We want an uncrewed electric boat that collects floating litter. The buyers are city water agencies and canal authorities, who buy by tender and test every figure we quote, so I'd rather promise less and prove it. Plan on 100 boats a year. It works in fresh water full of weed and plastic bags. It finds its own way, but an operator ashore must be able to watch and take over. The depots repair things themselves with ordinary tools.

Each run should clear a strip at least 1.4 m wide and bring home 50 kg of litter. Anything over 15 mm that has been caught must stay caught when the boat stops or backs. The catch should ride clear of the water on the way home, where the dock has a hoist for emptying. I need 0.8 m/s for an eight-hour shift, and 1.3 m/s when it has to get out of the way. Stay on 24 V and within 1.5 kW of continuous power. The docks have contactless chargers that give 26 A to a boat moored stern-first, and it must be full again overnight.

Berths are 3.3 m by 2 m. Some bridges leave only 0.8 m above the water, and some channels are 0.7 m deep, which must do with the catch aboard. Keep it under 170 kg empty. It gets set down on concrete ramps and will bump into quay walls, and the depot should have it working again the same day. It must not sink if it's holed. Electronics need IP65. People will reach for it from steps and other boats, so ISO 13857 (age 14 and up) applies to the propellers and ISO 13854's 25 mm finger gap to anything that closes.

## Design

**What the water and the berth ask**

The hard case is the trip home: 50 kg aboard, 0.7 m of water, and the catch held clear of it. The other loads are a quay wall at the end of an arm, a concrete ramp under the hull, and a clogged, off-centre catch. I assume a drag of 80 N at 1 m/s, rising with the square, so 1.3 m/s takes about 135 N.

**Two hulls with the catch between them**

A single pontoon, 2.0 by 0.8 m, could carry the catch over its bow. But 50 kg hung 1 m ahead of its middle tips it about 5° down. Between two hulls the load sits near the centre of buoyancy: the basket's middle is 920 mm aft of the stems, and the waterplane's about 1,000.

A conveyor would need to rise about 610 mm, from below the surface into a bin. At 35° that takes 870 mm, and an 812 mm bin brings it to 1.68 m. The hulls are 1.78 m long, so nothing is left for electronics. A basket that rises straight up uses the same length twice.

Each hull is 200 wide, with a 620 tunnel between them. Together they have about 0.62 m² of waterplane, so 50 kg sinks them 80 mm. I estimate a draft of 510 empty, hence 590 loaded.

**Hulls for 100 boats a year**

Moulded polyethylene would need a large tool for 200 hulls a year, and metal inserts at every lift guide and beam. I use 3 mm 5052 aluminium, laser-cut, folded along the knuckle and TIG-welded. Tapped 6061 pads are welded on for the stern beams, lift guides, arms and stern rollers, so those screws don't pierce the skin.

Two bulkheads divide each hull into three rooms. Foam charges of 530, 780 and 930 g, at 35 g a litre, give 64 litres a hull. Skids of 25 x 3 tube carry the boat ashore; the thrusters' guards hang 32 above the skids' heels.

**Arms that give way before they bend**

Two mesh arms splay at 28°. Their tip posts stand 1.6 m apart at the waterline, and their roots lead the litter into a stream about 490 wide, against a basket mouth of 487.

A pivot with a steel spring would collect weed. Each arm hangs instead on a 5 mm acetal plate with 98 mm free to bend. At 20° inward its strain is 5 × 0.349 / (2 × 98) = 0.9%, or about 25 MPa, and it returns the tip with about 21 N. A webbing stay ends the swing.

For harder knocks from ahead, three plastic M5 screws hold the outer frame. They part at 1.6 kN each: 3 × 1,600 N × 7.5 mm / 375 mm = 96 N across the tip. The frame folds back on a lanyard. Three more screws at the root protect the inner frame. The depot replaces screws, not arms.

**Raising and keeping the catch**

The basket is 812 x 520 x 463, in perforated aluminium with 12 mm openings. It lies on a lift frame, held by four sprung latches, and comes out by its handle frame.

Two bought 1,000 N actuators raise it 350 at 12 mm/s, in 29 s. The catch weighs 490 N, and basket and frame about 100 N. If the catch lies 200 off centre, the guides carry 490 × 200 / (4 × 115) = 213 N each. Eight of them at a friction of 0.2 add 340 N. That makes 930 N against 2,000. Self-locking screws hold the load without power.

A gate hangs in the basket's mouth. When the basket is down, a crank on a sprung plunger holds the gate 80° open. The first 46 mm of lift lets it fall shut, so the boat lifts 50 before it stops or backs. This needs no third motor.

**Thrusters in weed, near hands**

One central propeller would need a rudder, which does little at low speed. Two thrusters 820 apart also steer. Each has a bought 1 kW flooded motor that turns a 140 propeller directly, so there is no gearbox and no shaft seal to wear.

I estimate 1.5 m/s at the rated 2.4 N m. Torque goes with the square of speed, so 1.3 m/s needs 1.8 N m. Peak thrust of about 175 N puts 1.2 MPa on the silicon carbide thrust washers. The leg is 40 x 40 x 3 tube. Its lower bolt is 215 above the propeller's axis, which gives 38 N m and about 8 MPa across the bolt's hole.

Openings of up to 8 mm must keep fingers 20 from moving parts. Three guard rings would leave slots of 8.6. Four rings, each 1.2 wide, leave 6.6, and the turning hub starts 22 behind the guard. Its two screw heads stand 2 nearer, but behind the guard's solid middle. Twelve spokes keep the rings from spreading. Duct, hub and propeller are investment castings in A356, because their curved shapes would otherwise be milled from solid. The guards are laser-cut 316.

**Power, sensing and wiring**

Two bought 24 V, 80 Ah packs hold 3.84 kWh and stand low in the hulls. Shaft power goes with the cube of speed: 1,206 W at 1.5 m/s becomes 183 W at 0.8. With motor losses and about 70 W of electronics that is some 300 W, or 2.4 kWh a shift.

Three radars, a fisheye camera and a satellite receiver guide the boat. A dome camera, a 5G router and a radio receiver serve the operator. Computer, controllers and fuses share one tray in the stern housing. The stop button and the lid switch each cut both thrusters and lift.

Thruster leads run inside the legs to sealed plugs. Battery and lift leads pass the bulkheads through split rubber seals. The lift's leads don't move, since the actuator cases are fixed to the hulls.

**Putting it together and looking after it**

The hulls bolt to the finished stern housing, whose beams set the tunnel's width; 12 mm holes round M8 screws take up 2 mm each way. Then come the bridge, electronics, thrusters, guides, lift, batteries, arms and, last, the basket. A propeller comes off aft once three guard screws and its own two are out. Each battery lifts out through its hatch once the hatch bar above it and its own hold-down bar are unscrewed.

**Check against the brief**

- Strip of 1.4 m: to be tested. The tip posts stand 1.6 m apart at rest, and the water's drag presses the arms outward onto their stem buffers. How much litter slips round the tips isn't shown.
- 50 kg: met by the lift, 930 N of 2,000. Whether it fits isn't shown: the basket holds 195 litres at most, so litter must weigh 0.26 kg a litre. Weigh a real basketful.
- Catch clear of the water: to be tested. The raised floor is at 627 and the loaded waterline at about 590, which is little in a chop. If waves reach it, the actuators and lift legs must be longer.
- Emptying: to be tested on the dock's hoist, with a full basket hung by its grips.
- Holding pieces over 15 mm: missed after an emergency stop, when the lift is dead and the gate stays open. Once the gate is shut, the 12 mm mesh holds them, but litter jammed under the gate can keep it from shutting. Litter can also stray into the 50 mm gaps beside the basket before it is caught.
- 0.8 m/s for eight hours, and 1.3 m/s: to be tested, as both rest on the assumed drag.
- 24 V and 1.5 kW: to be tested. At 1.3 m/s the boat takes about 1.05 kW by the same sum. Full rated torque takes 1.4 to 1.6 kW, depending on the motors' losses, and short peaks with the lift running reach 1.9 kW.
- Overnight charge: 160 Ah / 26 A = 6.2 h, to be tested. The receiver sits 180 ahead of the stern rollers' outer edge, so the buyer must say whether the dock's charger reaches it.
- Berth: met. The boat is 2.85 m by 1.75 m against 3.3 by 2, and about 2.98 m long with an arm swung fully in.
- Headroom: met, about 0.65 m of 0.8 with the empty basket raised.
- Depth: met by estimate, 0.59 m of 0.7 loaded. It floats about a degree bow down.
- Mass: rated at 140 kg, but my sum of the parts is nearer 153. Both are under 170; weigh the first boat.
- Concrete ramps: to be tested. It stands on its skids, 7 to 8° bow down. On a flat ramp that leaves only about 15 mm under the arms' tips and 24 under the front lift legs, so an uneven one may touch them. The skids' front ends must come lower before release.
- Bumps: to be tested. Above about 0.25 m/s a head-on knock costs three screws, and steel ones must never replace them.
- Holed: missed with a full basket held up; to be tested when empty. With every room open each hull keeps about 90 litres against 77 kg, which is little to keep it level with. With a full basket held up the boat weighs about 203 kg against 180 litres, so the basket must be lowered.
- IP65: to be tested.
- Propeller guards: met, 6.6 slots at 22, against 8 at 20.
- Weed and bags: to be tested. They can blanket the guards, so measure the thrust that is left and whether reversing clears them.
- Finger gaps: missed. The lift's rails keep 27 from the decks and the guides, but the actuator rods' ends pass the decks at 17 and the crossbars pass the lower guides at 5. The basket's lower edge passes those guides at 8 and the actuators' motors at 5. The gate, 478 wide in the 487 mouth, passes its posts at 4.5 and closes fully on its sill, though only by its own weight. Each arm also closes fully on its stem.
- Watching and taking over from ashore: to be tested, over both radio links.
- Depot repairs: met for propellers, actuators, batteries and break screws, which come off with hand tools. A torn hull needs a welder. Repair within the day isn't shown: time a screw change and a hull patch.

**What comes next**

The model below has none of these changes yet, and the first five hold up its release.

1. Finger gaps: lay out the lift's sides anew, so that rods, crossbars and basket pass everything fixed at 25 or more. How has to be worked out, and it may cost basket width. Shield the gaps between arms and stems too.
2. Gate: stop its swing at the hinge, with its mesh 25 clear of the posts and a bottle's width above the sill, and fill the gaps with hanging rubber strips, so that jammed litter lifts only those it touches. Test what still gets out, and whether the plunger still holds the gate open.
3. Plunger: stand it on a catch held by the drives' supply, so that any stop drops the gate.
4. Foam: add more than 12 litres a hull, (203 − 180) / 2, round the batteries. Work out how much keeps the boat level.
5. Skids: lower their front ends, so that the arms' tips and the lift legs clear an uneven ramp.
6. Thrusters: cap their power to keep the boat within 1.5 kW.
7. Mass: quote 170 kg until the first boat is weighed.
8. Depots: supply patch plates, sealant and blind rivets for torn hulls.

design.py (build123d, millimetres) builds the pieces and their assembly, and ends with product, the parts list, where each made piece names the folder of its shop programs. Its other words: bodies: what moves as one, the first standing still; joins: how the copies of a body hold; joints: a tree, each at 0 in the pose drawn; after: joints that move first; holds_by: the pair that keeps a setting, or hand, or load; loose: taken away before the rest moves; stops: copies that meet at the end of a range; followers: pushed along until they touch; springs: their two ends; cables: drawn only; order: each copy with the way it comes from, and how far; show: about six seconds of the product at work; slings: cloth or cord fast to two bodies; carries: the load of its use; yearly: how many are made in a year; spec: the ratings, loads, sizes and flows of such a product; drives: what moves each axis; tools: tool points with their payload; balances: it walks, flies, swims or balances. Part 1 of 5:

FILE: design.py
"""Autonomous litter-skimming catamaran. x to port, y aft from the stems, z up from the skids' heels."""
import math
from collections import defaultdict

from build123d import *


# ---------------------------------------------------------------- sizes
PLATE, SHEET, BRACKET, DOUBLER, MESH = 3, 2, 5, 6, 1.5  # stock thicknesses
BRACKET_R = 1.5 * BRACKET  # inside radius; thinner sheet is bent round its own thickness
CLEAR = {3: 3.4, 4: 4.5, 5: 5.5, 6: 6.6, 8: 9}  # ISO 273 medium
VENT_HOLE, AXLE_HOLE = 4, 8.5
FLOAT_HOLE, THICK_WASHER = 12, (8.4, 21, 4)  # M8 joints between weldments take up 2 each way; DIN 7349 washer
PITCH = {3: 0.5, 4: 0.7, 5: 0.8, 6: 1, 8: 1.25}  # ISO 261 coarse
CLINCH = {4: (5.4, 7.9, 2), 5: (6.4, 8.7, 2), 6: (8.7, 11, 4)}  # hole, body, height
PRESS = 0.06  # of bushes and sleeves in reamed holes
LIMITER = (6.4, 8)  # steel sleeves that take an M6 screw's preload off the acetal: bore, outside

# Hulls
HULL_X, HULL_HALF, KEEL_HALF = 410, 100, 50
APEX, SHOULDER, TRANSOM = -15, 480, 1780  # APEX: where the bow's outer faces would meet
KEEL, KNUCKLE, DECK = 222, 428, 720
BOW_SLOPE = HULL_HALF / (SHOULDER - APEX)
BOW_ANGLE = math.degrees(math.atan(BOW_SLOPE))
FOREFOOT = SHOULDER - KEEL_HALF / BOW_SLOPE
SIDE_MID = (SHOULDER + PLATE * math.tan(math.radians(BOW_ANGLE / 2)) + TRANSOM - PLATE) / 2
BULKHEADS, FOAM_WALL = (486, 1385), 815
WAY_D, WAY_Z, WAY_FORE, WAY_AFT = 50, 670, 330, 1450  # cable ways in bulkheads and decks; the foam is poured through the decks' ones
WAY_SQUEEZE = 2.8  # of the seals in them, a side: a tenth
# Each lead's lane through the cable seals: its diameter, outboard of and above their centres, and the height of its run in the housing
LANES = {"plus": (8, 7, 10, 773), "minus": (8, -7, 10, 764), "lift": (5, 0, -2, 742), "leak": (3, -14, -2, 736), "BMS": (3, 14, -2, 748),
         "Ethernet": (6, -6, -14, 746), "12 V": (6, 6, -14, 765)}
TRUNK = ("Ethernet", "12 V")  # run forward under the starboard deck
FOAM_TOP = 630  # 64 litres of foam in each hull keep it afloat with every room holed
DRAIN_Y, DRAIN_BOSS = FOAM_WALL + 30, (24, 12)  # the battery room's low end when the boat stands on its skids
MOORING_EYE, MOORING_HOLE, MOORING_AT = (26, 50), 13, (1750, 656)
PAD, PAD_HOLES = (60, 80, 12), (40, 56)  # tapped M6
LEDGE, LEDGE_Y, LEDGE_PITCH = (240, 40), 270, 65  # carries the bridge
FOOT_PAD, FOOT_PAD_Z, FOOT_FRAME_TOP = (60, 90), 272, 318  # carries an actuator on the bilge, with a frame behind it
SKID_D, SKID_WALL, SKID_R = 25, 3, 100
SKID_TIP, SKID_SLOPE = (230, 210), 5.3
SKID_KNEE, SKID_DROP, SKID_END = 1500, 20, 1890
SKID_WEBS = {"fore": (290, 480), "middle": (1000, 1080), "aft": (1570, 1735)}
SKID_TOE, KEEL_DOUBLER = (35, 10), (90, 200)  # the aft web's toe runs on under the thruster's nose; its doubler reaches both chines
ANODE, ANODE_Z, ANODE_PITCH = (70, 35, 15), 160, 40

# Hatches and stern lid
HATCH, HATCH_Y, VENT = (186, 740), 960, (36, 5)
HATCH_RIM, HATCH_KNOBS, HATCH_VENT = (150, 694), (-215, 235), 280
HATCH_CLEAR, HATCH_BAR, HATCH_BAR_SCREWS = 126, (154, 30), [(-70, 0), (70, 0)]
LID, LID_OPENING, LID_KNOBS = (640, 396), (580, 336), (170, 150)
LID_VENT = (-170, 8)
COVER_POST, COVER_SKIRT, COAMING_LAND = 25, 22, 5  # each cover is screwed down on posts, which limit the squeeze of its seal
SPONGE, SPONGE_WIDTH, SPONGE_SQUEEZED = 6, 20, 4
HATCH_SEAL_WIDTH = 16  # lies on the flat between the hatch's bends
LID_EAR, STRAP_X, STRAP_ON_LID, WEBBING, WELD_STUD = (80, 33), 192, 280, (16, 1.5), (5, 10)  # check straps
LID_SWITCH, LID_SWITCH_AT, LID_MAGNET = (16, 15), (146, LID_KNOBS[1]), (10, 3)  # cuts the drives while the lid is open
HINGE_X, HINGE_LENGTH, HINGE_LEAF, HINGE_THICK, HINGE_HOLES, LID_SWING = 230, 54, 21, 6, (32, 11), 120

# Stern housing
HOUSE_FRONT, HOUSE_EAVE, HOUSE_TOP, HOUSE_CHAMFER = 1370, 742, 782, 40
TUB_HALF, TUB_FLOOR = 304, 600
LID_Y = HOUSE_FRONT + LID[1] / 2
HINGE_AT = (HOUSE_FRONT - HINGE_THICK, HOUSE_TOP + 1)
HINGE_BAR = (600, 25)
HINGE_BAR_Z = HOUSE_TOP - SHEET - HINGE_BAR[1] / 2
BEAM, BEAM_WALL, STERN_BEAMS, BOW_BEAM = 40, 2, (1430, 1720), (412, 900)  # bow beam: y, length
BEAM_PLATE, BEAM_HOLES = (104, 54), (76, 26)
HANDLE_SPAN, HANDLE_RISE, STERN_HANDLE_Y = 120, 40, 1640
HANDLE_BACKING = (160, 30)
PUCK, PUCK_AT = (100, 28), (-400, 1620)
AERIAL, AERIALS = (36, 32), ((430, 1400), (430, 1510))
STOP_AT, ISOLATOR_AT, SOCKET_Z = (200, 735), (-200, 735), 752
ISOLATOR, ISOLATOR_BODY, ISOLATOR_HOLES, ISOLATOR_STUDS, ISOLATOR_DEPTH = (72, 72, 16), (56, 36), (54, 54), 34, 58
SOCKET_SHANK, SOCKET_FLANGE, SOCKET_SPIGOT, PLUG_ELBOW = (28, 20), (38, 3), (30, 12), 45  # thruster connector: diameter and length of each
CHARGER, CHARGER_Z, CHARGER_HOLES = (170, 120, 25), 700, (140, 90)
CHARGER_R, CHARGER_OPENING, PANEL_HOLE = 10, (120, 70), 22.5  # its corners, its gasket's opening and the IEC 60947-5-1 panel hole
SPACERS = {4: (4.3, 7), 5: (5.3, 8)}  # bore and outside of the sleeves that limit the squeeze under dome and charger

# Bridge and pod: corners of the port half
BRIDGE_TOP, POD_STEP, POD_TOP = 854, 893, 964
NOSE_FOOT, NOSE_HEAD = (96, -56, DECK), (120, -72, BRIDGE_TOP)
HORN, BRIDGE_CORNER, BRIDGE_BACK, CHIN_X = (217, -107, BRIDGE_TOP), (389, -37, BRIDGE_TOP), 438, 300
STEP_CORNER, CROWN_CORNER, CHEEK_FOOT = (93, -16, POD_STEP), (88, 227, POD_TOP), (120, 152, BRIDGE_TOP)
RISER_Y, POD_TAIL, POD_THROAT, POD_HEEL = 205, 394, 294, 379
WINDOW, WINDOW_PITCH, PANE = (90, 62), (51, 74), (114, 86)
NOSE_WINDOW_Z, SIDE_WINDOW, BRIDGE_HANDLE = 778, (60, 783), (268, 797)
PANE_T, PANE_PLAY = 2, 0.5  # the pane is free to grow round its spacers
PANE_RADII = (5, 2)  # corners of pane and window
THIN_SPONGE, THIN_SQUEEZED = 3, 2  # seals the windows and the isolator
WINDOW_SPACER, ISOLATOR_SPACER = (3.2, 5, PANE_T + THIN_SQUEEZED), (*SPACERS[5], THIN_SQUEEZED)  # bore, outside, length
ANTENNA_SEAL, SEAL_SQUEEZE = 1, 0.2
CRADLE_FLANGE, CRADLE_DEPTH, CRADLE_WALL, DRAFT = 2.8, 22, 2.5, 1.5
CRADLE_FILLET, CRADLE_MOUTH = 1.2, 2.5  # inside corners; the round at its mouth leaves a land beside the inserts
INSERT_HOLE, INSERT_BOSS = (4, 7.5), 8.5
SENSOR_PITCH, SENSOR_ROW, LENS_D, LENS_HOLE = 44, 14, 17, 22
DOME_Y, DOME_D, DOME_FOOT, OVERALL_HEIGHT = 286, 116, 112, 1050
DISC_Y, DISC_D, DISC_H = 80, 150, 58
DOME_PCD, DOME_OPENING, DOME_LEAD, DOME_LEAD_HOLE, DISC_LEAD = 86, 62, -20, 20, 52
TNC, TNC_MOUTH, TNC_GRIP, TNC_ELBOW = (11.1, 0.907), 22, 6, (9, 26)  # 7/16-28 UNEF socket under the disc; its angled plug drops, then runs aft
UNC_5_8 = (15.875, 2.309)  # 5/8-11 UNC survey thread
BELLY_OPENING, BELLY_Y, BELLY_LAP, BELLY_SPANS, BELLY_SPACER = (420, 280), 190, 26, (4, 3), 7.1
BELLY_RADII, BELLY_GASKET_HOLE = (12, 10), 8  # corners of panel and opening
SHELF, SHELF_Y, SHELF_SCREW, SHELF_PITCH = (320, 116, 30), 383, 19, 140  # length, height and foot of the bow electronics' bracket

# Guide arms
ARM_ROOT, ARM_ANGLE, ARM_LENGTH, ARM_SWING = (266, 233), 28, 1175, 20
ARM_BOTTOM, ARM_HEIGHT, ARM_UPRIGHT, ARM_SPLIT = 362, 254, 400, 800
RAIL, RAIL_WALL, STAY = 15, 1.5, 10
CORE, TIP_CORE = RAIL - 2 * RAIL_WALL - 0.5, 100  # bars that keep bolts from crushing the rails
ROOT_CORE = 650  # slid in after welding, it stays hard and carries the rail past the stem
BUFFER = (60, RAIL, 8)  # between top rail and stem
STAY_PAD, STAY_PAD_Y = (30, 30), 120  # anchors the strap that ends the inward swing
ROLLER_BAR, ROLLER_BAR_BOLT, TIP_OVERHANG = 120, 80, 13
ARM_COVER, ARM_COVER_Y, ARM_COVER_Z = 265, (5, 265), 626  # roofs the wedge between arm and bow: its length on the arm, its ends on the hull
ARM_CELL, ARM_WEB = 12.5, 2  # hexagon pitch and web
STRAPS, STRAP_WIDTH, STRAP_BOLT, STRAP_ROOT = (215, 130), 32, 20, 26  # top and bottom strap of the root bracket
# Break screws of 1.6 kN give way before the rails bend. The splice's three part at 95 N across the tip, and the outer frame hangs on its lanyard;
# the root's three part at 210 N across the splice, and the arm swings round the stem on its stay
ARM_SPLICE = [-20 + k * 65 for k in (-1, 0, 1)]
LANYARD, LANYARD_LOOP, LANYARD_UP = 3, (60, 18), 90
FLEXURE, FLEXURE_Y, FLEXURE_HOLES = (170, ARM_HEIGHT, 5), 325, (130, 200)
ROOT_TAB, ROOT_FLANGE, ROOT_WEB, ROOT_FOOT = 276, 374, 416, 464  # y of the brackets' edges
ROOT_PAD, ROOT_PAD_Y, ROOT_PITCH, PEG_HOLE = (30, 170), 448, 35, 8.8  # two screw heads are pegs that carry the arm's weight
ROLLER_D, ROLLER_H, ROLLER_EDGE, BUSH_D, BUSH_FLANGE = 115, 20, 1.5, 14, (22, 5)
SLEEVE_D, SLEEVE_RIM, SLEEVE_H, POST_NECK_D, POST_NECK_WALL = 26, (29, 5), 68, 14, 2.5
OUTRIGGER, OUTRIGGER_AT, OUTRIGGER_ANGLE, OUTRIGGER_REACH = 20, (470, 676), 42, 180

# Basket and lift
BASKET, BASKET_Y, BASKET_TOP = (520, 812, 463), 920, 740
BASKET_CELL, BASKET_WEB = 15, 3
SILL = 120  # the gate shuts against it
# The lowered basket sets the gate's crank on a plunger, which holds the gate's edge 125 above the water. The first 46 of lift let it fall shut
GATE, GATE_OPEN = (478, 320), 80
GATE_Z, GATE_BAR, GATE_BUSH, GATE_FLANGE = 706, (483, RAIL, 10), (6.3, 8), (12, 1)
GATE_PIN, GATE_PIN_HOLE, GATE_PIN_GRIP, GATE_PIN_DEPTH, CROSS_PIN = 6, 6.1, 18, 21, 2
CRANK_X, CRANK_R, CRANK_WIDTH, CRANK_HUB, CRANK_ANGLE = 277, 36, 12, 17, 30
PLUNGER_AT, PLUNGER_HEAD, PLUNGER_D, PLUNGER_HOLE, PLUNGER_PIN, PLUNGER_TRAVEL = (284, 553), (32, 8), 19.5, 20, (5, 30), 50
SPRING_WIRE, SPRING_D, SPRING_COILS, SPRING_FREE, SPRING_FITTED = 1.8, 25.5, 11, 120, 85  # 22 N against the gate's 14; it yields to a blocked gate with 53
HANGER, HANGER_Y, HANGER_PLAY = (39, 40), 232, 1.5
LATCH, LATCH_BOLT, LATCH_THROW, LATCH_PEG = (60, 14, 19), (28, 6, 13), 8, (5, 12)  # peg: diameter, and place behind the case's face
LATCH_SCREWS, LATCH_ACCESS = [(-36, 0), (-54, 0)], 9
GRIP_Z, GRIP_X, GRIP_D, GRIP_WALL, YOKE_D, TUBE_WALL = 796, 190, 18, 2, 20, 3
FRAME_TUBE, FRAME_WALL, FRAME_ENDS = (20, 30), 2, (610, 1325)
FINGER_GAP = 27  # between the rails and the decks' edges or the guides: ISO 13854's 25, and the frame's float
LIFT_X, STROKE = 283, 350
LEG, LEG_Y, LEG_FOOT, CROSSBAR, CROSSBAR_Z = 20, 290, 170, (15, 25), 257  # the crossbars join the legs under the basket
GUIDE, GUIDE_SPAN, GUIDE_PAD, GUIDE_SCREWS = (84, 40, 30), 115, (80, 40), [(-30, 0), (30, 0)]
GUIDE_SLOT, GUIDE_FLOAT = 20.6, 2  # each leg runs in two forks, one above the other, free across the boat by the float
GUIDE_LIMITER = (10.5, 14)  # bore and outside; pressed into the block, so that the screw which clamps it holds the block
PIN_D, PIN_HOLE, PIN_TOP, PIN_FOOT, EYE, LUG_R = 10, 10.2, 692, 234, 20, 13
RAM_D, FORK_PLAY = 20, 0.4
LIFT_GLAND_Z = 668

# Thrusters, with z aft from the duct's mouth
THRUST_Z, PROP_D, PROP_PITCH, HUB_D = 115, 140, 115, 70
DUCT_BORE, DUCT_D, DUCT_LENGTH, DUCT_BOSS = 143, 164, 110, (80, 90, 52)
BOSS_HOLES, BOSS_MID = (60, 28), 24
STRUT_R, STRUT_END, STRUT_SCREW, HUB_WEB, HUB_END = 75, 22, 11.5, 20, 26
TUBE_PILOT, TUBE_FLANGE, TUBE_SEAT, TUBE_BORE, TUBE_END, TUBE_PCD = 16, (35, 8), 18, 10, 69, 27
THRUST_RING, KEY_HOLE, SHAFT_FLAT = (9, 17, 3), 5, (6, 0.5)
STATOR, STATOR_Z, BELL_D, BELL_END, BELL_SCREWS = (53, 36), 37, 63, 84, 40
LEAD_D, LEAD_Z, LEAD_BUSH = 13, 16, 16  # 3 x 6 mm2
LEAD_OUT, LEAD_OUT_R = 16, 18.5  # the potted boss that takes the lead to the windings: its width and inner face
NOSE_LENGTH, NOSE_R, NOSE_SCREWS, GUARD_PCD = 32, 45, 52, 156
GUARD_BORE, GUARD_BAR, GUARD_SPOKE = DUCT_BORE + 3, 1.2, 1.5  # slim rings leave the duct's flow free
GUARD_RINGS, GUARD_SPOKES = 4, 12  # close spokes keep a finger from spreading the rings
GUARD_GAP = ((GUARD_BORE - HUB_D) / 2 - GUARD_RINGS * GUARD_BAR) / (GUARD_RINGS + 1)  # ISO 13857: slots of 8 at most, 20 or more from the propeller
NOSE_BOSS = 8  # width of the hub's bosses for the nose cone's screws: slim enough for the web to feed them as they freeze
STALK, STALK_WALL, STALK_TOP, STALK_BOLTS = 40, 3, 650, (330, 590)
STALK_RAIL, STALK_PLAY, STALK_SLEEVE = (40, 6, 340), 0.8, (12, 1.5)
STALK_Y = TRANSOM + 2 + STALK / 2
STALK_BOLT_AFT = 6  # the lead passes ahead of the sleeves

# Batteries and electronics
BATTERY, BATTERY_Y, BATTERY_Z, BATTERY_ROD = (120, 360, 270), 1104, 332, 187  # as far aft as the hatch allows, for trim
BATTERY_PLAY, TRAY_FLARE, TRAY_LIP = 3, 6, 30
BATTERY_PAD, BATTERY_PAD_UP, ROD_SLEEVE = ((200, 20), 3), 19, (6, 16)  # sponge on the lips and round the rods takes up the case's tolerance
BATTERY_RODS = [(0, -BATTERY_ROD), (0, BATTERY_ROD)]
TRAY, TRAY_Y, TRAY_RISE, TRAY_FOOT, TRAY_STUDS = (490, 280), 1552, 20, 30, (526, 220)
BOARD, BOARD_AT, BOARD_LIFT = (140, 100, 1.6), (32, -82), 10
BOARD_SCREWS = [(x, y) for x in (-65, 0, 65) for y in (-45, 45)]
BOARD_PLUGS = {"supply": (-52, 41), "stop": (-39, 41), "coil": (-26, 41), "starboard lift": (16, 41), "drive supply": (32.5, 41), "port lift": (49, 41),
               "CAN": (-50, -42), "starboard leak": (-34, -42), "starboard ESC": (-13, -42), "port ESC": (13, -42), "port leak": (34, -42), "remote": (50, -42),
               "starboard BMS": (-61, -18), "port BMS": (-61, -31), "lid": (-12, 41)}
PLUG_H = 8
# Cased units: size, place on the tray or the shelf, number of plugs or studs on top
UNITS = {"Vision computer": ((180, 130, 55), (-142, -66), 5), "Router": ((110, 70, 28), (-178, 96), 3), "Inertial unit": ((44, 40, 22), (-90, 28), 1),
         "Converter": ((74, 60, 30), (-76, 100), 4), "Fuse block": ((130, 56, 30), (36, 104), 8), "Contactor": ((70, 46, 55), (36, 24), 3),
         "Speed controller": ((96, 50, 28), (176, 104), 4), "Remote receiver": ((56, 36, 18), (190, -100), 3), "Drive fuse block": ((90, 44, 30), (176, -36), 4),
         "Sensor hub": ((160, 90, 30), (-60, 0), 8), "RTK receiver": ((80, 60, 25), (110, 0), 2)}
SECOND_CONTROLLER = (176, 30)

SIDES = {1: "port", -1: "starboard"}
X, Y, Z = Vector(1, 0, 0), Vector(0, 1, 0), Vector(0, 0, 1)
ON_FLOOR, HANGING = (Align.CENTER, Align.CENTER, Align.MIN), (Align.CENTER, Align.CENTER, Align.MAX)
TUNNEL = HULL_X - HULL_HALF
FRAME_TOP = BASKET_TOP - PLATE
FRAME_UNDERSIDE, FRAME_MID = FRAME_TOP - FRAME_TUBE[1], sum(FRAME_ENDS) / 2
LEG_X, GUIDE_Z = TUNNEL - FINGER_GAP - LEG / 2, FRAME_UNDERSIDE - FINGER_GAP - GUIDE[1] / 2
HATCH_TOP, LID_TOP = DECK + COVER_POST + PLATE, HOUSE_TOP + COVER_POST
SEAL_SET = ANTENNA_SEAL * (1 - SEAL_SQUEEZE)
SOCKET_MOUTH = SOCKET_FLANGE[1] + SOCKET_SPIGOT[1]
RAIL_Z = (ARM_HEIGHT - RAIL) / 2
ARM_Z = ARM_BOTTOM + ARM_HEIGHT / 2


def sin(angle):
    return math.sin(math.radians(angle))


def cos(angle):
    return math.cos(math.radians(angle))


def tan(angle):
    return math.tan(math.radians(angle))


def sided(s, point):
    x, y, z = point
    return Vector(s * x, y, z)


def corners(pitch):
    return [(a * pitch[0] / 2, b * pitch[1] / 2) for a in (1, -1) for b in (1, -1)]


# ---------------------------------------------------------------- sheet-metal feature
# A skin is a set of named flat facets, each a list of corners that run anticlockwise as seen from outside.
def sides_of(facet):
    return list(zip(facet, facet[1:] + facet[:1]))


def normal(facet):
    return sum((a.cross(b) for a, b in sides_of(facet)), Vector()).normalized()


def shared(facet, other):
    """The number of the facet's side that the other facet has too."""
    return next((k for k, (a, b) in enumerate(sides_of(facet)) for c, d in sides_of(other) if (a - d).length + (b - c).length < 0.001), None)


def across(*points):
    """A facet that spans the centre plane, from the corners of its +x half."""
    return [Vector(p) for p in points] + [sided(-1, p) for p in points[::-1] if abs(Vector(p).X) > 0.001]


def paired(facets):
    """Each facet of the +x side, and its mirror image."""
    return {name + mark: [sided(s, p) for p in points][::s] for name, points in facets.items() for s, mark in ((1, "+"), (-1, "-"))}


def trimmed(facet, setbacks):
    """The facet's sides, each moved inward by its setback."""
    n = normal(facet)
    ways = [(b - a).normalized() for a, b in sides_of(facet)]

    def end(corner, k, other):
        point, turn = corner + n.cross(ways[k]) * setbacks[k], ways[k].dot(n.cross(ways[other]))
        return point if abs(turn) < 0.001 else point + ways[k] * ((setbacks[other] - (point - corner).dot(n.cross(ways[other]))) / turn)

    return [(end(a, k, k - 1), end(b, k, (k + 1) % len(facet))) for k, (a, b) in enumerate(sides_of(facet))]


def fold(skin, names, t, laps=(), relief=0, radius=0):
    """Adds the named facets as one folded sheet, t thick inward; each is bent from the first one before it that it borders.
    Other borders are weld seams: corner to corner, or under a facet of laps. Bends that run into one corner stop short of it by relief."""
    bends = [(next(p for p in names[:k] if shared(skin[p], skin[c]) is not None), c) for k, c in enumerate(names) if k]
    rank = lambda name: laps.index(name) if name in laps else len(laps)
    borders, r = {}, radius or t
    for name in names:
        facet, n, setbacks = skin[name], normal(skin[name]), []
        for k, (a, b) in enumerate(sides_of(facet)):
            others = [o for o in skin if o != name and shared([a, b], skin[o]) == 0 and shared(facet, skin[o]) is not None]
            others += [o for o in laps if o != name and all(abs((p - skin[o][0]).dot(normal(skin[o]))) < 0.001 for p in (a, b))]
            if not others:
                setbacks.append(0)
                continue
            other, m = others[0], normal(skin[others[0]])
            angle, convex = n.get_angle(m), n.cross(b - a).dot(m) < 0
            if (name, other) in bends or (other, name) in bends:
                setbacks.append((r + t if convex else r) * tan(angle / 2))
            elif not convex:
                setbacks.append(0)
            elif other in names:
                setbacks.append(t * tan(angle / 2) + 0.2)
            elif rank(other) == rank(name) or angle < 30:
                setbacks.append(t * tan(angle / 2))
            elif rank(other) < rank(name):
                setbacks.append(t / sin(angle) if angle < 90 else t * tan(angle / 2))
            else:
                setbacks.append(-t / tan(angle) if 70 < angle < 89.9 else 0)
        borders[name] = trimmed(facet, setbacks)
        points = [p for border in borders[name] for p in border]
        extrude(Face(Wire.make_polygon([p for p, q in sides_of(points) if (p - q).length > 0.001])), t, dir=-n)
    for parent, child in bends:
        n, m, k = normal(skin[parent]), normal(skin[child]), shared(skin[parent], skin[child])
        (a, b), (d, c) = borders[parent][k], borders[child][shared(skin[child], skin[parent])]
        way = (b - a).normalized()
        meets = [sum(any((p - q).length < 0.001 for q in skin[o]) for o in names) > 2 for p in sides_of(skin[parent])[k]]
        a, b = a + way * (max(0, (c - a).dot(way)) + relief * meets[0]), b + way * (min(0, (d - b).dot(way)) - relief * meets[1])
        convex = n.cross(way).dot(m) < 0
        revolve(Face(Wire.make_polygon([a, b, b - n * t, a - n * t])), Axis(a - n * (r + t), way) if convex else Axis(a + n * r, -way), n.get_angle(m))


def strip(path, width):
    """The skin of a strip of that width along y, through the points (x, z); its outside lies to the left of the path."""
    return {k: [Vector(a, -width / 2, b), Vector(c, -width / 2, d), Vector(c, width / 2, d), Vector(a, width / 2, b)] for k, ((a, b), (c, d)) in enumerate(zip(path, path[1:]))}


def pan(size, depth):
    """The skin of a cover with four skirts, its top on z = 0."""
    top = [Vector(a * size[0] / 2, b * size[1] / 2, 0) for a, b in ((1, -1), (1, 1), (-1, 1), (-1, -1))]
    return {"top": top, **{k: [b, a, a - Z * depth, b - Z * depth] for k, (a, b) in enumerate(sides_of(top))}}


def on_plane(points, y, z):
    """The point at y and z on the plane through these points."""
    a, n = Vector(points[0]), normal([Vector(p) for p in points])
    return Vector(a.X - (n.Y * (y - a.Y) + n.Z * (z - a.Z)) / n.X, y, z)


def hull_skin():
    h, k = HULL_HALF, KEEL_HALF
    return {**paired({"side": [(h, SHOULDER, KNUCKLE), (h, TRANSOM, KNUCKLE), (h, TRANSOM, DECK), (h, SHOULDER, DECK)],
                      "bilge": [(k, SHOULDER, KEEL), (k, TRANSOM, KEEL), (h, TRANSOM, KNUCKLE), (h, SHOULDER, KNUCKLE)],
                      "bow": [(0, APEX, KNUCKLE), (h, SHOULDER, KNUCKLE), (h, SHOULDER, DECK), (0, APEX, DECK)],
                      "forefoot": [(0, FOREFOOT, KEEL), (k, SHOULDER, KEEL), (h, SHOULDER, KNUCKLE), (0, APEX, KNUCKLE)]}),
            "deck": across((0, APEX, DECK), (h, SHOULDER, DECK), (h, TRANSOM, DECK)),
            "bottom": across((k, TRANSOM, KEEL), (k, SHOULDER, KEEL), (0, FOREFOOT, KEEL)),
            "transom": across((h, TRANSOM, DECK), (h, TRANSOM, KNUCKLE), (k, TRANSOM, KEEL))}


def housing_skin():
    beam = HULL_X + HULL_HALF
    section = [(beam - HOUSE_CHAMFER, HOUSE_TOP), (beam, HOUSE_EAVE), (beam, DECK), (TUB_HALF, DECK), (TUB_HALF, TUB_FLOOR)]
    fore, aft = ([(x, y, z) for x, z in section] for y in (HOUSE_FRONT, TRANSOM))
    return {**paired({name: [fore[k], fore[k + 1], aft[k + 1], aft[k]] for k, name in enumerate(("chamfer", "eave", "flange", "wall"))}),
            "top": across(fore[0], aft[0]), "floor": across(aft[-1], fore[-1]), "front": across(*fore[::-1]), "back": across(*aft)}


def bridge_skin():
    stem, shoulder = Vector(HULL_X - APEX * BOW_SLOPE, 0, DECK), Vector(HULL_X + HULL_HALF, SHOULDER, DECK)
    back = on_plane([stem, shoulder, BRIDGE_CORNER], BRIDGE_BACK, BRIDGE_TOP)
    sweep = Vector(BRIDGE_CORNER) - Vector(HORN)
    chin = stem - sweep * ((stem.X - CHIN_X) / sweep.X)
    cheek = [STEP_CORNER, CHEEK_FOOT, CROWN_CORNER]
    along = lambda a, b, y: Vector(a) + (Vector(b) - Vector(a)) * ((y - Vector(a).Y) / (Vector(b).Y - Vector(a).Y))
    tail, riser, brow = on_plane(cheek, POD_TAIL, POD_TOP), on_plane(cheek, RISER_Y, POD_STEP), along(STEP_CORNER, CROWN_CORNER, RISER_Y)
    throat, heel, gap = along(CHEEK_FOOT, tail, POD_THROAT), (CHEEK_FOOT[0], POD_HEEL, BRIDGE_TOP), Y * 0.8
    return {**paired({"side": [stem, shoulder, back, BRIDGE_CORNER], "quarter": [chin, stem, BRIDGE_CORNER, HORN],
                      "chin": [NOSE_FOOT, chin, HORN], "notch": [NOSE_FOOT, HORN, NOSE_HEAD],
                      "cheek": [STEP_CORNER, CHEEK_FOOT, tail, CROWN_CORNER], "jowl": [NOSE_HEAD, CHEEK_FOOT, STEP_CORNER],
                      "gusset": [Vector(CHEEK_FOOT) + gap, heel, throat + gap]}),
            "top": across(heel, CHEEK_FOOT, NOSE_HEAD, HORN, BRIDGE_CORNER, back), "back": across(back, shoulder),
            "floor": across(shoulder, stem, chin, NOSE_FOOT), "nose": across(NOSE_FOOT, NOSE_HEAD), "ramp": across(NOSE_HEAD, STEP_CORNER),
            "step": across(STEP_CORNER, riser), "riser": across(riser, brow), "brow": across(brow, CROWN_CORNER),
            "crown": across(CROWN_CORNER, tail), "tail": across(tail, on_plane(cheek, POD_THROAT, throat.Z - 0.3)), "heel": across(throat + gap, heel)}


HULL, HULL_LAPS = hull_skin(), ("deck", "bottom", "transom")
HOUSING, HOUSING_LAPS = housing_skin(), ("front", "back", "eave+", "eave-")
BRIDGE, BRIDGE_LAPS = bridge_skin(), ("floor", "top", "crown", "cheek+", "cheek-")


def on_facet(facet, origin):
    """A plane on the facet, z outward and x level."""
    return Plane(origin, Z.cross(normal(facet)), normal(facet))


NOSE_WINDOW = on_facet(BRIDGE["nose"], (0, NOSE_FOOT[1] + (NOSE_HEAD[1] - NOSE_FOOT[1]) * (NOSE_WINDOW_Z - DECK) / (BRIDGE_TOP - DECK), NOSE_WINDOW_Z))
SIDE_WINDOWS = [on_facet(BRIDGE[k], on_plane(BRIDGE[k], *SIDE_WINDOW)) for k in ("side+", "side-")]
BRIDGE_HANDLES = [on_facet(BRIDGE[k], on_plane(BRIDGE[k], *BRIDGE_HANDLE)) for k in ("side+", "side-")]
STERN_HANDLES = [on_facet(HOUSING[k], on_plane(HOUSING[k], STERN_HANDLE_Y, (HOUSE_EAVE + HOUSE_TOP) / 2)) for k in ("chamfer+", "chamfer-")]
WINDOW_SCREWS = [(a * WINDOW_PITCH[0], b * WINDOW_PITCH[1] / 2) for a in (-1, 0, 1) for b in (1, -1)]
HANDLE_SCREWS = [(-HANDLE_SPAN / 2, 0), (HANDLE_SPAN / 2, 0)]
BELLY_SCREWS = [tuple((k / spans - 0.5) * (size + BELLY_LAP) for k, spans, size in zip((i, j), BELLY_SPANS, BELLY_OPENING))
                for i in range(BELLY_SPANS[0] + 1) for j in range(BELLY_SPANS[1] + 1) if i in (0, BELLY_SPANS[0]) or j in (0, BELLY_SPANS[1])]
SHELF_SCREWS = [(k * SHELF_PITCH, SHELF_Y - SHELF_SCREW) for k in (-1, 0, 1)]
TNC_PLACE = Pos(0, DISC_Y + DISC_LEAD, POD_STEP + SEAL_SET + TNC_MOUTH)
COAX_GLAND = Plane((0, RISER_Y, TNC_PLACE.position.Z - TNC_ELBOW[0]), X, -Y)
LEDGE_SCREWS = [((k - 1.5) * LEDGE_PITCH, 0) for k in range(4)]
HINGE_SCREWS = [s * HINGE_X + a * HINGE_HOLES[0] / 2 for s in SIDES for a in (1, -1)]
ARM_WAY, ARM_OUT = Vector(sin(ARM_ANGLE), -cos(ARM_ANGLE), 0), Vector(cos(ARM_ANGLE), sin(ARM_ANGLE), 0)
BOW_WAY, BOW_IN = Vector(-sin(BOW_ANGLE), cos(BOW_ANGLE), 0), Vector(-cos(BOW_ANGLE), -sin(BOW_ANGLE), 0)  # along and off the port hull's inner bow
STRAP_BOLTS = [(u, way * RAIL_Z) for length, way in zip(STRAPS, (1, -1)) for u in (STRAP_BOLT, length - STRAP_BOLT)]


def at(s, origin, x=X, y=None, z=Z):
    """A place on the port side (s = 1), or its match to starboard: x and either y or z are mirrored."""
    x = sided(s, x)
    return Plane(sided(s, origin), x, sided(s, z) if y is None else x.cross(sided(s, y))).location


def inner_bow(y, z):
    return Vector(HULL_X - (y - APEX) * BOW_SLOPE, y, z)


def half_beam(z):
    return KEEL_HALF + (HULL_HALF - KEEL_HALF) * min(1, (z - KEEL) / (KNUCKLE - KEEL))


def on_arm(along, out=0, up=0):
    return Vector(*ARM_ROOT, ARM_Z + up) + ARM_WAY * along + ARM_OUT * out


def ledge_place(s, z):
    return at(s, inner_bow(LEDGE_Y, z) + BOW_IN * (LEDGE[1] / 2), BOW_WAY)


def holes(plane, points, d, reach=2 * DOUBLER):
    """Cuts round holes through what lies within reach of the plane."""
    with BuildSketch(plane) as pattern:
        with Locations(*points):
            Circle(d / 2)
    extrude(pattern.sketch, reach, both=True, mode=Mode.SUBTRACT)


def plate(size, t, radius=0, plane=Plane.XY, mode=Mode.ADD):
    """Adds or cuts a rectangle, t high from the plane."""
    with BuildSketch(plane) as outline:
        RectangleRounded(*size, radius) if radius else Rectangle(*size)
    extrude(outline.sketch, t, mode=mode)


def turned(*points, mode=Mode.ADD):
    """Adds or cuts the profile (radius, z), revolved about z."""
    with BuildSketch(Plane.XZ) as profile:
        Polygon(*points, align=None)
    revolve(profile.sketch, Axis.Z, mode=mode)


def box_tube(w, h, wall, length):
    """Adds a box section along x, about its middle."""
    with BuildSketch(Plane.YZ) as section:
        Rectangle(w, h)
        Rectangle(w - 2 * wall, h - 2 * wall, mode=Mode.SUBTRACT)
    extrude(section.sketch, length / 2, both=True)


def round_tube(d, wall, length):
    with BuildSketch(Plane.YZ) as section:
        Circle(d / 2)
        Circle(d / 2 - wall, mode=Mode.SUBTRACT)
    extrude(section.sketch, length / 2, both=True)


def cut_window(plane):
    plate(WINDOW, -3 * SHEET, PANE_RADII[1], plane.offset(SHEET), Mode.SUBTRACT)
    holes(plane, WINDOW_SCREWS, CLEAR[3])


# ---------------------------------------------------------------- hulls
BILGE_ANGLE = math.degrees(math.atan2(HULL_HALF - KEEL_HALF, KNUCKLE - KEEL))
BILGE_WALL = PLATE / cos(BILGE_ANGLE)  # measured level


def make_side_panel(gland=False):
    with BuildPart() as part:
        fold(HULL, ["side+", "bilge+"], PLATE, HULL_LAPS)
        if gland:  # the actuator's lead
            holes(Plane.YZ.offset(HULL_HALF), [(SIDE_MID, LIFT_GLAND_Z)], 12.5)
    return part.part


def make_tunnel_panel():
    return make_side_panel(gland=True)


def make_port_bow_panel():
    with BuildPart() as part:
        fold(HULL, ["bow+", "forefoot+"], PLATE, HULL_LAPS)
    return part.part


def mirrored(piece):
    with BuildPart() as part:
        mirror(piece, Plane.YZ)
    return part.part


def make_starboard_bow_panel():
    return mirrored(make_port_bow_panel())


def make_bottom_plate():
    with BuildPart() as part:
        fold(HULL, ["bottom"], PLATE, HULL_LAPS)
        split(bisect_by=Plane((0, FOREFOOT + 8, 0), z_dir=Y))
        holes(Plane.XY.offset(KEEL), [(0, DRAIN_Y)], 13)
    return part.part


def make_deck():
    with BuildPart() as part:
        fold(HULL, ["deck"], PLATE, HULL_LAPS)
        split(bisect_by=Plane((0, 0, 0), z_dir=Y))
        plate((HATCH_CLEAR, HATCH_RIM[1]), -PLATE, 8, Plane((0, HATCH_Y, DECK)), Mode.SUBTRACT)
        for y in HATCH_KNOBS:
            holes(Plane((0, HATCH_Y + y, DECK)), HATCH_BAR_SCREWS, CLINCH[4][0])
        holes(Plane.XY.offset(DECK), [(0, WAY_FORE), (0, WAY_AFT)], WAY_D)
    return part.part


def make_transom():
    with BuildPart() as part:
        fold(HULL, ["transom"], PLATE, HULL_LAPS)
    return part.part


def cross_wall(top):
    with BuildPart() as part:
        with BuildSketch(Plane.XZ):
            half = [(half_beam(KEEL + PLATE) - BILGE_WALL, KEEL + PLATE), (HULL_HALF - BILGE_WALL, KNUCKLE), (HULL_HALF - PLATE, top)]
            Polygon(*half, *[(-x, z) for x, z in half[::-1]], align=None)
        extrude(amount=-PLATE)
    return part.part


def make_bulkhead():  # seal-welded all round
    with BuildPart() as part:
        add(cross_wall(DECK - PLATE))
        holes(Plane.XZ, [(0, WAY_Z)], WAY_D)
    return part.part


def make_foam_wall():
    return cross_wall(FOAM_TOP + 10)


def make_battery_tray():
    with BuildPart() as part:
        lip = BATTERY[0] / 2 + BATTERY_PLAY
        fold(strip([(-lip - TRAY_FLARE, TRAY_LIP), (-lip, 0), (lip, 0), (lip + TRAY_FLARE, TRAY_LIP)], 2 * BATTERY_ROD + 32), [1, 0, 2], PLATE)
        holes(Plane.XY, BATTERY_RODS, CLINCH[6][0])
    return part.part


def make_battery_pad():
    with BuildPart() as part:
        plate(BATTERY_PAD[0], SPONGE, BATTERY_PAD[1])
    return part.part


def make_battery_bearer(top=BATTERY_Z - PLATE):
    with BuildPart() as part:
        with BuildSketch(Plane.XZ):
            half = [(half_beam(z) - BILGE_WALL, z) for z in (KEEL + PLATE, top)]
            Polygon(*half, *[(-x, z) for x, z in half[::-1]], align=None)
            with Locations((0, KEEL + PLATE)):  # limber hole
                Circle(12, mode=Mode.SUBTRACT)
        extrude(amount=-PLATE)
    return part.part


def make_foot_frame():
    return make_battery_bearer(FOOT_FRAME_TOP)


def make_battery_bar():
    with BuildPart() as part:
        plate((30, 2 * BATTERY_ROD + 20), DOUBLER, 4)
        holes(Plane.XY, BATTERY_RODS, CLEAR[6])
    return part.part


def drilled_plate(size, t, points, d, radius=0):
    with BuildPart() as part:
        plate(size, t, radius)
        holes(Plane.XY, points, d, t)
    return part.part


ROOT_SCREWS, ROOT_PEGS = ([(0, k * ROOT_PITCH) for k in row] for row in ((-1, 0, 1), (-2, 2)))


def make_mount_pad():
    return drilled_plate(PAD[:2], PAD[2], corners(PAD_HOLES), 6)


def make_guide_pad():
    return drilled_plate(GUIDE_PAD, PAD[2], GUIDE_SCREWS, 6)


def make_stay_pad():
    return drilled_plate(STAY_PAD, PAD[2], [(0, 0)], 5)


def make_mooring_eye():
    reach, high = MOORING_EYE
    with BuildPart() as part:
        with BuildSketch() as outline:
            Rectangle(reach, high, align=(Align.MIN, Align.CENTER))
            fillet(outline.vertices().group_by(Axis.X)[-1], 20)
            with Locations((reach / 2, 0)):
                Circle(MOORING_HOLE / 2, mode=Mode.SUBTRACT)
        extrude(amount=DOUBLER / 2, both=True)
    return part.part


def make_beam_pad():
    return drilled_plate(BEAM_PLATE, PAD[2], corners(BEAM_HOLES), 8)


def make_root_pad():
    return drilled_plate(ROOT_PAD, PAD[2], ROOT_SCREWS + ROOT_PEGS, 5)


def make_bridge_ledge():
    return drilled_plate(LEDGE, DOUBLER, LEDGE_SCREWS, FLOAT_HOLE, 3)


def make_arm_cover():
    with BuildPart() as part:
        with BuildSketch():
            outline = [on_arm(along, -RAIL / 2 - MESH) for along in (0, ARM_COVER)] + [inner_bow(y, 0) for y in ARM_COVER_Y]
            Polygon(*[(p.X, p.Y) for p in outline], align=None)
        extrude(amount=PLATE / 2, both=True)
        holes(Plane(ledge_place(1, 0)), LEDGE_SCREWS[:2], 16)  # a driver reaches the bridge's screws
    return part.part


def make_drain_boss():  # M12 x 1.5
    with BuildPart() as part:
        Cylinder(DRAIN_BOSS[0] / 2, DRAIN_BOSS[1], align=ON_FLOOR)
        chamfer(part.edges().sort_by(Axis.Z)[-1], 0.5)
        Hole(6)
    return part.part


def make_stalk_rail():
    return drilled_plate((STALK_RAIL[0], STALK_RAIL[2]), STALK_RAIL[1], [(STALK_Y + STALK_BOLT_AFT - TRANSOM - STALK_RAIL[0] / 2, z - sum(STALK_BOLTS) / 2) for z in STALK_BOLTS], CLEAR[8], 3)


def make_foot_pad():
    with BuildPart() as part:
        plate(FOOT_PAD, PAD[2])
    return part.part


def make_foot_lug():
    on_pad = lambda up: (HULL_X - half_beam(PIN_FOOT + up) - PAD[2] / cos(BILGE_ANGLE) - LIFT_X, up)
    with BuildPart() as part:
        with BuildSketch():
            Polygon((0, -LUG_R), (22, -LUG_R), on_pad(-2), on_pad(66), (22, LUG_R), (0, LUG_R), align=None)
            Circle(LUG_R)
            Circle(PIN_HOLE / 2, mode=Mode.SUBTRACT)
        extrude(amount=DOUBLER / 2, both=True)
    return part.part


def skid_line():
    """The skid's centre line, as points (y, z)."""
    knee = SKID_TIP[1] - (SKID_KNEE - SKID_TIP[0]) * tan(SKID_SLOPE)
    return [SKID_TIP, (SKID_KNEE, knee), (SKID_KNEE + (knee - SKID_D / 2) / tan(SKID_DROP), SKID_D / 2), (SKID_END, SKID_D / 2)]


def make_skid():
    with BuildPart() as part:
        with BuildLine(Plane.YZ) as line:
            FilletPolyline(*skid_line(), radius=SKID_R)
        with BuildSketch(Plane((0, *SKID_TIP), X, (0, cos(SKID_SLOPE), -sin(SKID_SLOPE)))):
            Circle(SKID_D / 2)
            Circle(SKID_D / 2 - SKID_WALL, mode=Mode.SUBTRACT)
        sweep(path=line.line)
    return part.part


ANODE_SCREWS = [(-ANODE_PITCH / 2, 0), (ANODE_PITCH / 2, 0)]


def skid_crest(y):
    slope = SKID_SLOPE if y < SKID_KNEE else SKID_DROP
    return y, skid_line()[1][1] - (y - SKID_KNEE) * tan(slope) + SKID_D / 2 / cos(slope)


def skid_web(which):
    fore, aft = SKID_WEBS[which]
    with BuildPart() as part:
        with BuildSketch(Plane.YZ):
            Polygon(skid_crest(fore), skid_crest(aft), (aft, KEEL), (fore, KEEL), align=None)
        extrude(amount=DOUBLER / 2, both=True)
    return part.part


def make_fore_skid_web():
    return skid_web("fore")


def make_middle_skid_web():
    return skid_web("middle")


def make_aft_skid_web():
    (fore, aft), (toe, tip), top = SKID_WEBS["aft"], SKID_TOE, KEEL - DOUBLER
    heel = skid_line()[2][0] + SKID_D / 2 * tan(SKID_DROP / 2)
    with BuildPart() as part:
        with BuildSketch(Plane.YZ) as outline:
            Polygon(skid_crest(fore), (heel, SKID_D), (aft + toe, SKID_D), (aft + toe, SKID_D + tip), (aft, SKID_D + tip + toe), (aft, top), (fore, top), align=None)
            fillet(outline.vertices().sort_by_distance((heel, SKID_D))[0], SKID_R - SKID_D / 2)
        extrude(amount=DOUBLER / 2, both=True)
        holes(Plane((0, (fore + aft) / 2, ANODE_Z), Y, X), ANODE_SCREWS, CLEAR[6])
    return part.part


def make_keel_doubler():
    with BuildPart() as part:
        plate(KEEL_DOUBLER, DOUBLER, 15)
    return part.part

# ---------------------------------------------------------------- hatches and stern housing
def coaming(opening, rise):  # half of the ring
    high = rise - SPONGE_SQUEEZED
    x, y = (v / 2 + COAMING_LAND for v in opening)
    path = [Vector(x, -y + SHEET, 0), Vector(x, y, 0), Vector(-x, y, 0)]
    with BuildPart() as part:
        fold({k: [a, b, b + Z * high, a + Z * high] for k, (a, b) in enumerate(zip(path, path[1:]))}, [0, 1], SHEET)
    return part.part


def make_hatch_coaming():
    return coaming(HATCH_RIM, HATCH_TOP - PLATE - DECK)


def make_lid_coaming():
    return coaming(LID_OPENING, LID_TOP - SHEET - HOUSE_TOP)


def seal_edges(opening, width=SPONGE_WIDTH):
    """Size and corner radius of a cover seal, outside and inside."""
    return [([v + 2 * COAMING_LAND - SHEET + way * width for v in opening], radius) for way, radius in ((1, 6), (-1, 4))]


def cover_seal(opening, width=SPONGE_WIDTH):  # the coaming sinks a third of the way into it
    with BuildPart() as part:
        for (size, radius), mode in zip(seal_edges(opening, width), (Mode.ADD, Mode.SUBTRACT)):
            plate(size, SPONGE, radius, mode=mode)
    return part.part


def make_hatch_seal():
    return cover_seal(HATCH_RIM, HATCH_SEAL_WIDTH)


def make_lid_seal():
    return cover_seal(LID_OPENING)


def make_hatch():  # thick enough for two knobs on its centre line to press the seal all round
    with BuildPart() as part:
        skin = pan(HATCH, COVER_SKIRT)
        fold(skin, list(skin), PLATE)
        holes(Plane.XY, [(0, y) for y in HATCH_KNOBS], CLEAR[6])
        holes(Plane.XY, [(0, HATCH_VENT)], 12.5)
    return part.part


def make_hatch_bar():  # carries a knob's post, and unscrews to let the battery out
    with BuildPart() as part:
        add(drilled_plate(HATCH_BAR, DOUBLER, HATCH_BAR_SCREWS, CLEAR[4], 4))
        holes(Plane.XY, [(0, 0)], CLINCH[6][0])
    return part.part


LID_STUDS = [(s * STRAP_X, HINGE_AT[0] + STRAP_ON_LID - LID_Y) for s in SIDES]
EAR_STUDS = [(s * STRAP_X, LID_Y + LID_KNOBS[1]) for s in SIDES]


def make_lid():
    with BuildPart() as part:
        skin = pan(LID, COVER_SKIRT)
        fold(skin, list(skin), SHEET)
        holes(Plane.XY, [(s * LID_KNOBS[0], LID_KNOBS[1]) for s in SIDES], CLEAR[6])
        holes(Plane.XY, [LID_VENT], 12.5)
        holes(Plane.XZ.offset(LID[1] / 2), [(x, HINGE_AT[1] + HINGE_HOLES[1] - LID_TOP) for x in HINGE_SCREWS], CLINCH[4][0])
    return part.part


def make_housing_hood():
    with BuildPart() as part:
        fold(HOUSING, ["top", "chamfer+", "chamfer-", "eave+", "eave-"], SHEET, HOUSING_LAPS)
        top = Plane.XY.offset(HOUSE_TOP)
        with BuildSketch(Plane((0, LID_Y, HOUSE_TOP))):  # the opening, with an ear under each knob
            RectangleRounded(*LID_OPENING, 8)
            with Locations(*[(s * LID_KNOBS[0], LID_OPENING[1] / 2) for s in SIDES]):
                RectangleRounded(LID_EAR[0], 2 * LID_EAR[1], 10, mode=Mode.SUBTRACT)
        extrude(amount=-SHEET, mode=Mode.SUBTRACT)
        holes(top, [(s * LID_KNOBS[0], LID_Y + LID_KNOBS[1]) for s in SIDES], CLINCH[6][0])
        holes(top, EAR_STUDS, 5)
        holes(top, [PUCK_AT, *AERIALS], 12.5)
        holes(Plane((0, LID_Y, HOUSE_TOP)), [LID_SWITCH_AT], 12.5)
        for plane in STERN_HANDLES:
            holes(plane, HANDLE_SCREWS, CLEAR[6])
    return part.part


def make_handle_backing():
    return drilled_plate(HANDLE_BACKING, DOUBLER, HANDLE_SCREWS, CLEAR[6], 6)


def make_housing_tub():
    with BuildPart() as part:
        fold(HOUSING, ["floor", "wall+", "wall-", "flange+", "flange-"], SHEET, HOUSING_LAPS)
        flange = Plane.XY.offset(DECK)
        holes(flange, [(s * HULL_X, WAY_AFT) for s in SIDES], WAY_D)
        holes(flange, [PUCK_AT, *AERIALS], 30)  # a socket reaches the aerials' nuts; the deck shuts these
        below = STERN_HANDLES[0].origin.X - (STERN_HANDLES[0].origin.Z - DECK)
        holes(flange, [(s * below, STERN_HANDLE_Y + y) for s in SIDES for y, _ in HANDLE_SCREWS], 30)  # a driver reaches the handles' screws
        holes(Plane((0, TRAY_Y, TUB_FLOOR)), corners(TRAY_STUDS), 5)
    return part.part


def make_housing_front():
    with BuildPart() as part:
        fold(HOUSING, ["front"], SHEET, HOUSING_LAPS)
        holes(Plane.XZ.offset(-HOUSE_FRONT), [(x, HINGE_AT[1] - HINGE_HOLES[1]) for x in HINGE_SCREWS], CLEAR[4])
    return part.part


HINGE_BAR_SCREWS = [(x, HINGE_AT[1] - HINGE_HOLES[1] - HINGE_BAR_Z) for x in HINGE_SCREWS]


def make_hinge_bar():  # spreads the hinges' load over front and hood
    return drilled_plate(HINGE_BAR, PAD[2], HINGE_BAR_SCREWS, 4)


def make_housing_back():
    with BuildPart() as part:
        fold(HOUSING, ["back"], SHEET, HOUSING_LAPS)
        back = Plane.XZ.offset(-TRANSOM)
        holes(back, [STOP_AT, (0, CHARGER_Z)], PANEL_HOLE)
        holes(back, [ISOLATOR_AT], ISOLATOR_BODY[0] + 1)
        holes(back, [(ISOLATOR_AT[0] + x, ISOLATOR_AT[1] + z) for x, z in corners(ISOLATOR_HOLES)], CLEAR[5])
        holes(back, [(s * HULL_X, SOCKET_Z) for s in SIDES], SOCKET_SHANK[0] + 0.5)
        holes(back, [(x, CHARGER_Z + z) for x, z in corners(CHARGER_HOLES)], CLEAR[5])
    return part.part


def make_charger_backing():  # keeps the gasket's seat flat
    with BuildPart() as part:
        add(drilled_plate(CHARGER[:2], DOUBLER, corners(CHARGER_HOLES), CLEAR[5], CHARGER_R))
        holes(Plane.XY, [(0, 0)], PANEL_HOLE)
    return part.part


STERN_BEAM_LENGTH = 2 * (TUNNEL - PAD[2] - DOUBLER)


def cut_length(w, h, wall, length, vent=False):
    with BuildPart() as part:
        box_tube(w, h, wall, length)
        if vent:  # lets air out in welding, and water in use
            holes(Plane.XY.offset(-h / 2), [(0, 0)], VENT_HOLE, wall + 1)
    return part.part


def make_stern_beam():
    return cut_length(BEAM, BEAM, BEAM_WALL, STERN_BEAM_LENGTH, vent=True)


def make_beam_plate():
    return drilled_plate(BEAM_PLATE, DOUBLER, corners(BEAM_HOLES), FLOAT_HOLE, 4)


def unit_screws(name):
    length, width, _ = UNITS[name][0]
    return corners((length - 20, width - 20)) if width > 100 else [(a * (length / 2 - 10), 0) for a in (1, -1)]


SHELF_UNITS = [(name, UNITS[name][1]) for name in ("Sensor hub", "RTK receiver")]
TRAY_UNITS = [(name, place) for name, (_, place, _) in UNITS.items() if name not in dict(SHELF_UNITS)] + [("Speed controller", SECOND_CONTROLLER)]


def make_electronics_tray():  # leads the units' heat into the tub
    with BuildPart() as part:
        x, foot = TRAY[0] / 2, SHEET - TRAY_RISE
        fold(strip([(-x - TRAY_FOOT, foot), (-x, foot), (-x, 0), (x, 0), (x, foot), (x + TRAY_FOOT, foot)], TRAY[1]), [2, 1, 3, 0, 4], SHEET)
        for name, place in TRAY_UNITS:
            holes(Plane((*place, 0)), unit_screws(name), CLEAR[4])
        holes(Plane((*BOARD_AT, 0)), BOARD_SCREWS, 4.2)
        holes(Plane.XY.offset(foot), corners(TRAY_STUDS), CLEAR[6])
    return part.part


def make_control_board():
    return drilled_plate(BOARD[:2], BOARD[2], BOARD_SCREWS, 3.2)


# ---------------------------------------------------------------- bridge and pod
def make_bridge_top():
    with BuildPart() as part:
        fold(BRIDGE, ["top", "side+", "side-"], SHEET, BRIDGE_LAPS)
        for window, handle in zip(SIDE_WINDOWS, BRIDGE_HANDLES):
            cut_window(window)
            holes(handle, HANDLE_SCREWS, CLEAR[6])
    return part.part


def make_bridge_floor():
    with BuildPart() as part:
        fold(BRIDGE, ["floor", "back"], SHEET, BRIDGE_LAPS)
        belly = Plane((0, BELLY_Y, DECK))
        plate(BELLY_OPENING, SHEET, BELLY_RADII[1], belly, Mode.SUBTRACT)
        holes(belly, BELLY_SCREWS, BELLY_SPACER)
        holes(Plane.XY.offset(DECK), SHELF_SCREWS, CLEAR[5])
        for s in SIDES:
            holes(Plane(ledge_place(s, DECK)), LEDGE_SCREWS, CLEAR[8])
            holes(Plane.XY.offset(DECK), [(s * HULL_X, WAY_FORE)], WAY_D)
    return part.part


def make_port_bridge_bow():
    with BuildPart() as part:
        fold(BRIDGE, ["chin+", "quarter+", "notch+"], SHEET, BRIDGE_LAPS, relief=4)
        holes(on_facet(BRIDGE["chin+"], HORN), [(0, 0)], 7)  # corner relief, filled by the weld
    return part.part


def make_starboard_bridge_bow():
    return mirrored(make_port_bridge_bow())


DOME_SCREWS = [(-DOME_PCD / 2, 0), (0, -DOME_PCD / 2), (DOME_PCD / 2, 0)]  # the pod's tail leaves no room for a driver further aft


def make_pod_spine():
    with BuildPart() as part:
        fold(BRIDGE, ["step", "ramp", "nose", "riser", "brow", "crown"], SHEET, BRIDGE_LAPS)
        cut_window(NOSE_WINDOW)
        holes(Plane.XY.offset(POD_STEP), [(0, DISC_Y)], 16.5)
        holes(COAX_GLAND, [(0, 0)], 12.5)
        holes(Plane((0, DOME_Y, POD_TOP)), DOME_SCREWS, CLEAR[4])
        holes(Plane((0, DOME_Y, POD_TOP)), [(0, DOME_LEAD)], DOME_LEAD_HOLE)
    return part.part


def make_dome_backing():  # keeps the gasket's seat flat
    with BuildPart() as part:
        Cylinder(DOME_FOOT / 2 - SHEET, DOUBLER, align=ON_FLOOR)
        holes(Plane.XY, DOME_SCREWS, CLEAR[5])
        holes(Plane.XY, [(0, DOME_LEAD)], DOME_LEAD_HOLE)
    return part.part


def make_port_pod_cheek():
    with BuildPart() as part:
        fold(BRIDGE, ["cheek+", "jowl+"], SHEET, BRIDGE_LAPS)
    return part.part


def make_starboard_pod_cheek():
    return mirrored(make_port_pod_cheek())


def make_pod_tail():
    with BuildPart() as part:
        fold(BRIDGE, ["tail"], SHEET, BRIDGE_LAPS)
    return part.part


def make_pod_foot():
    with BuildPart() as part:
        fold(BRIDGE, ["heel", "gusset+", "gusset-"], SHEET, ("top",))
    return part.part
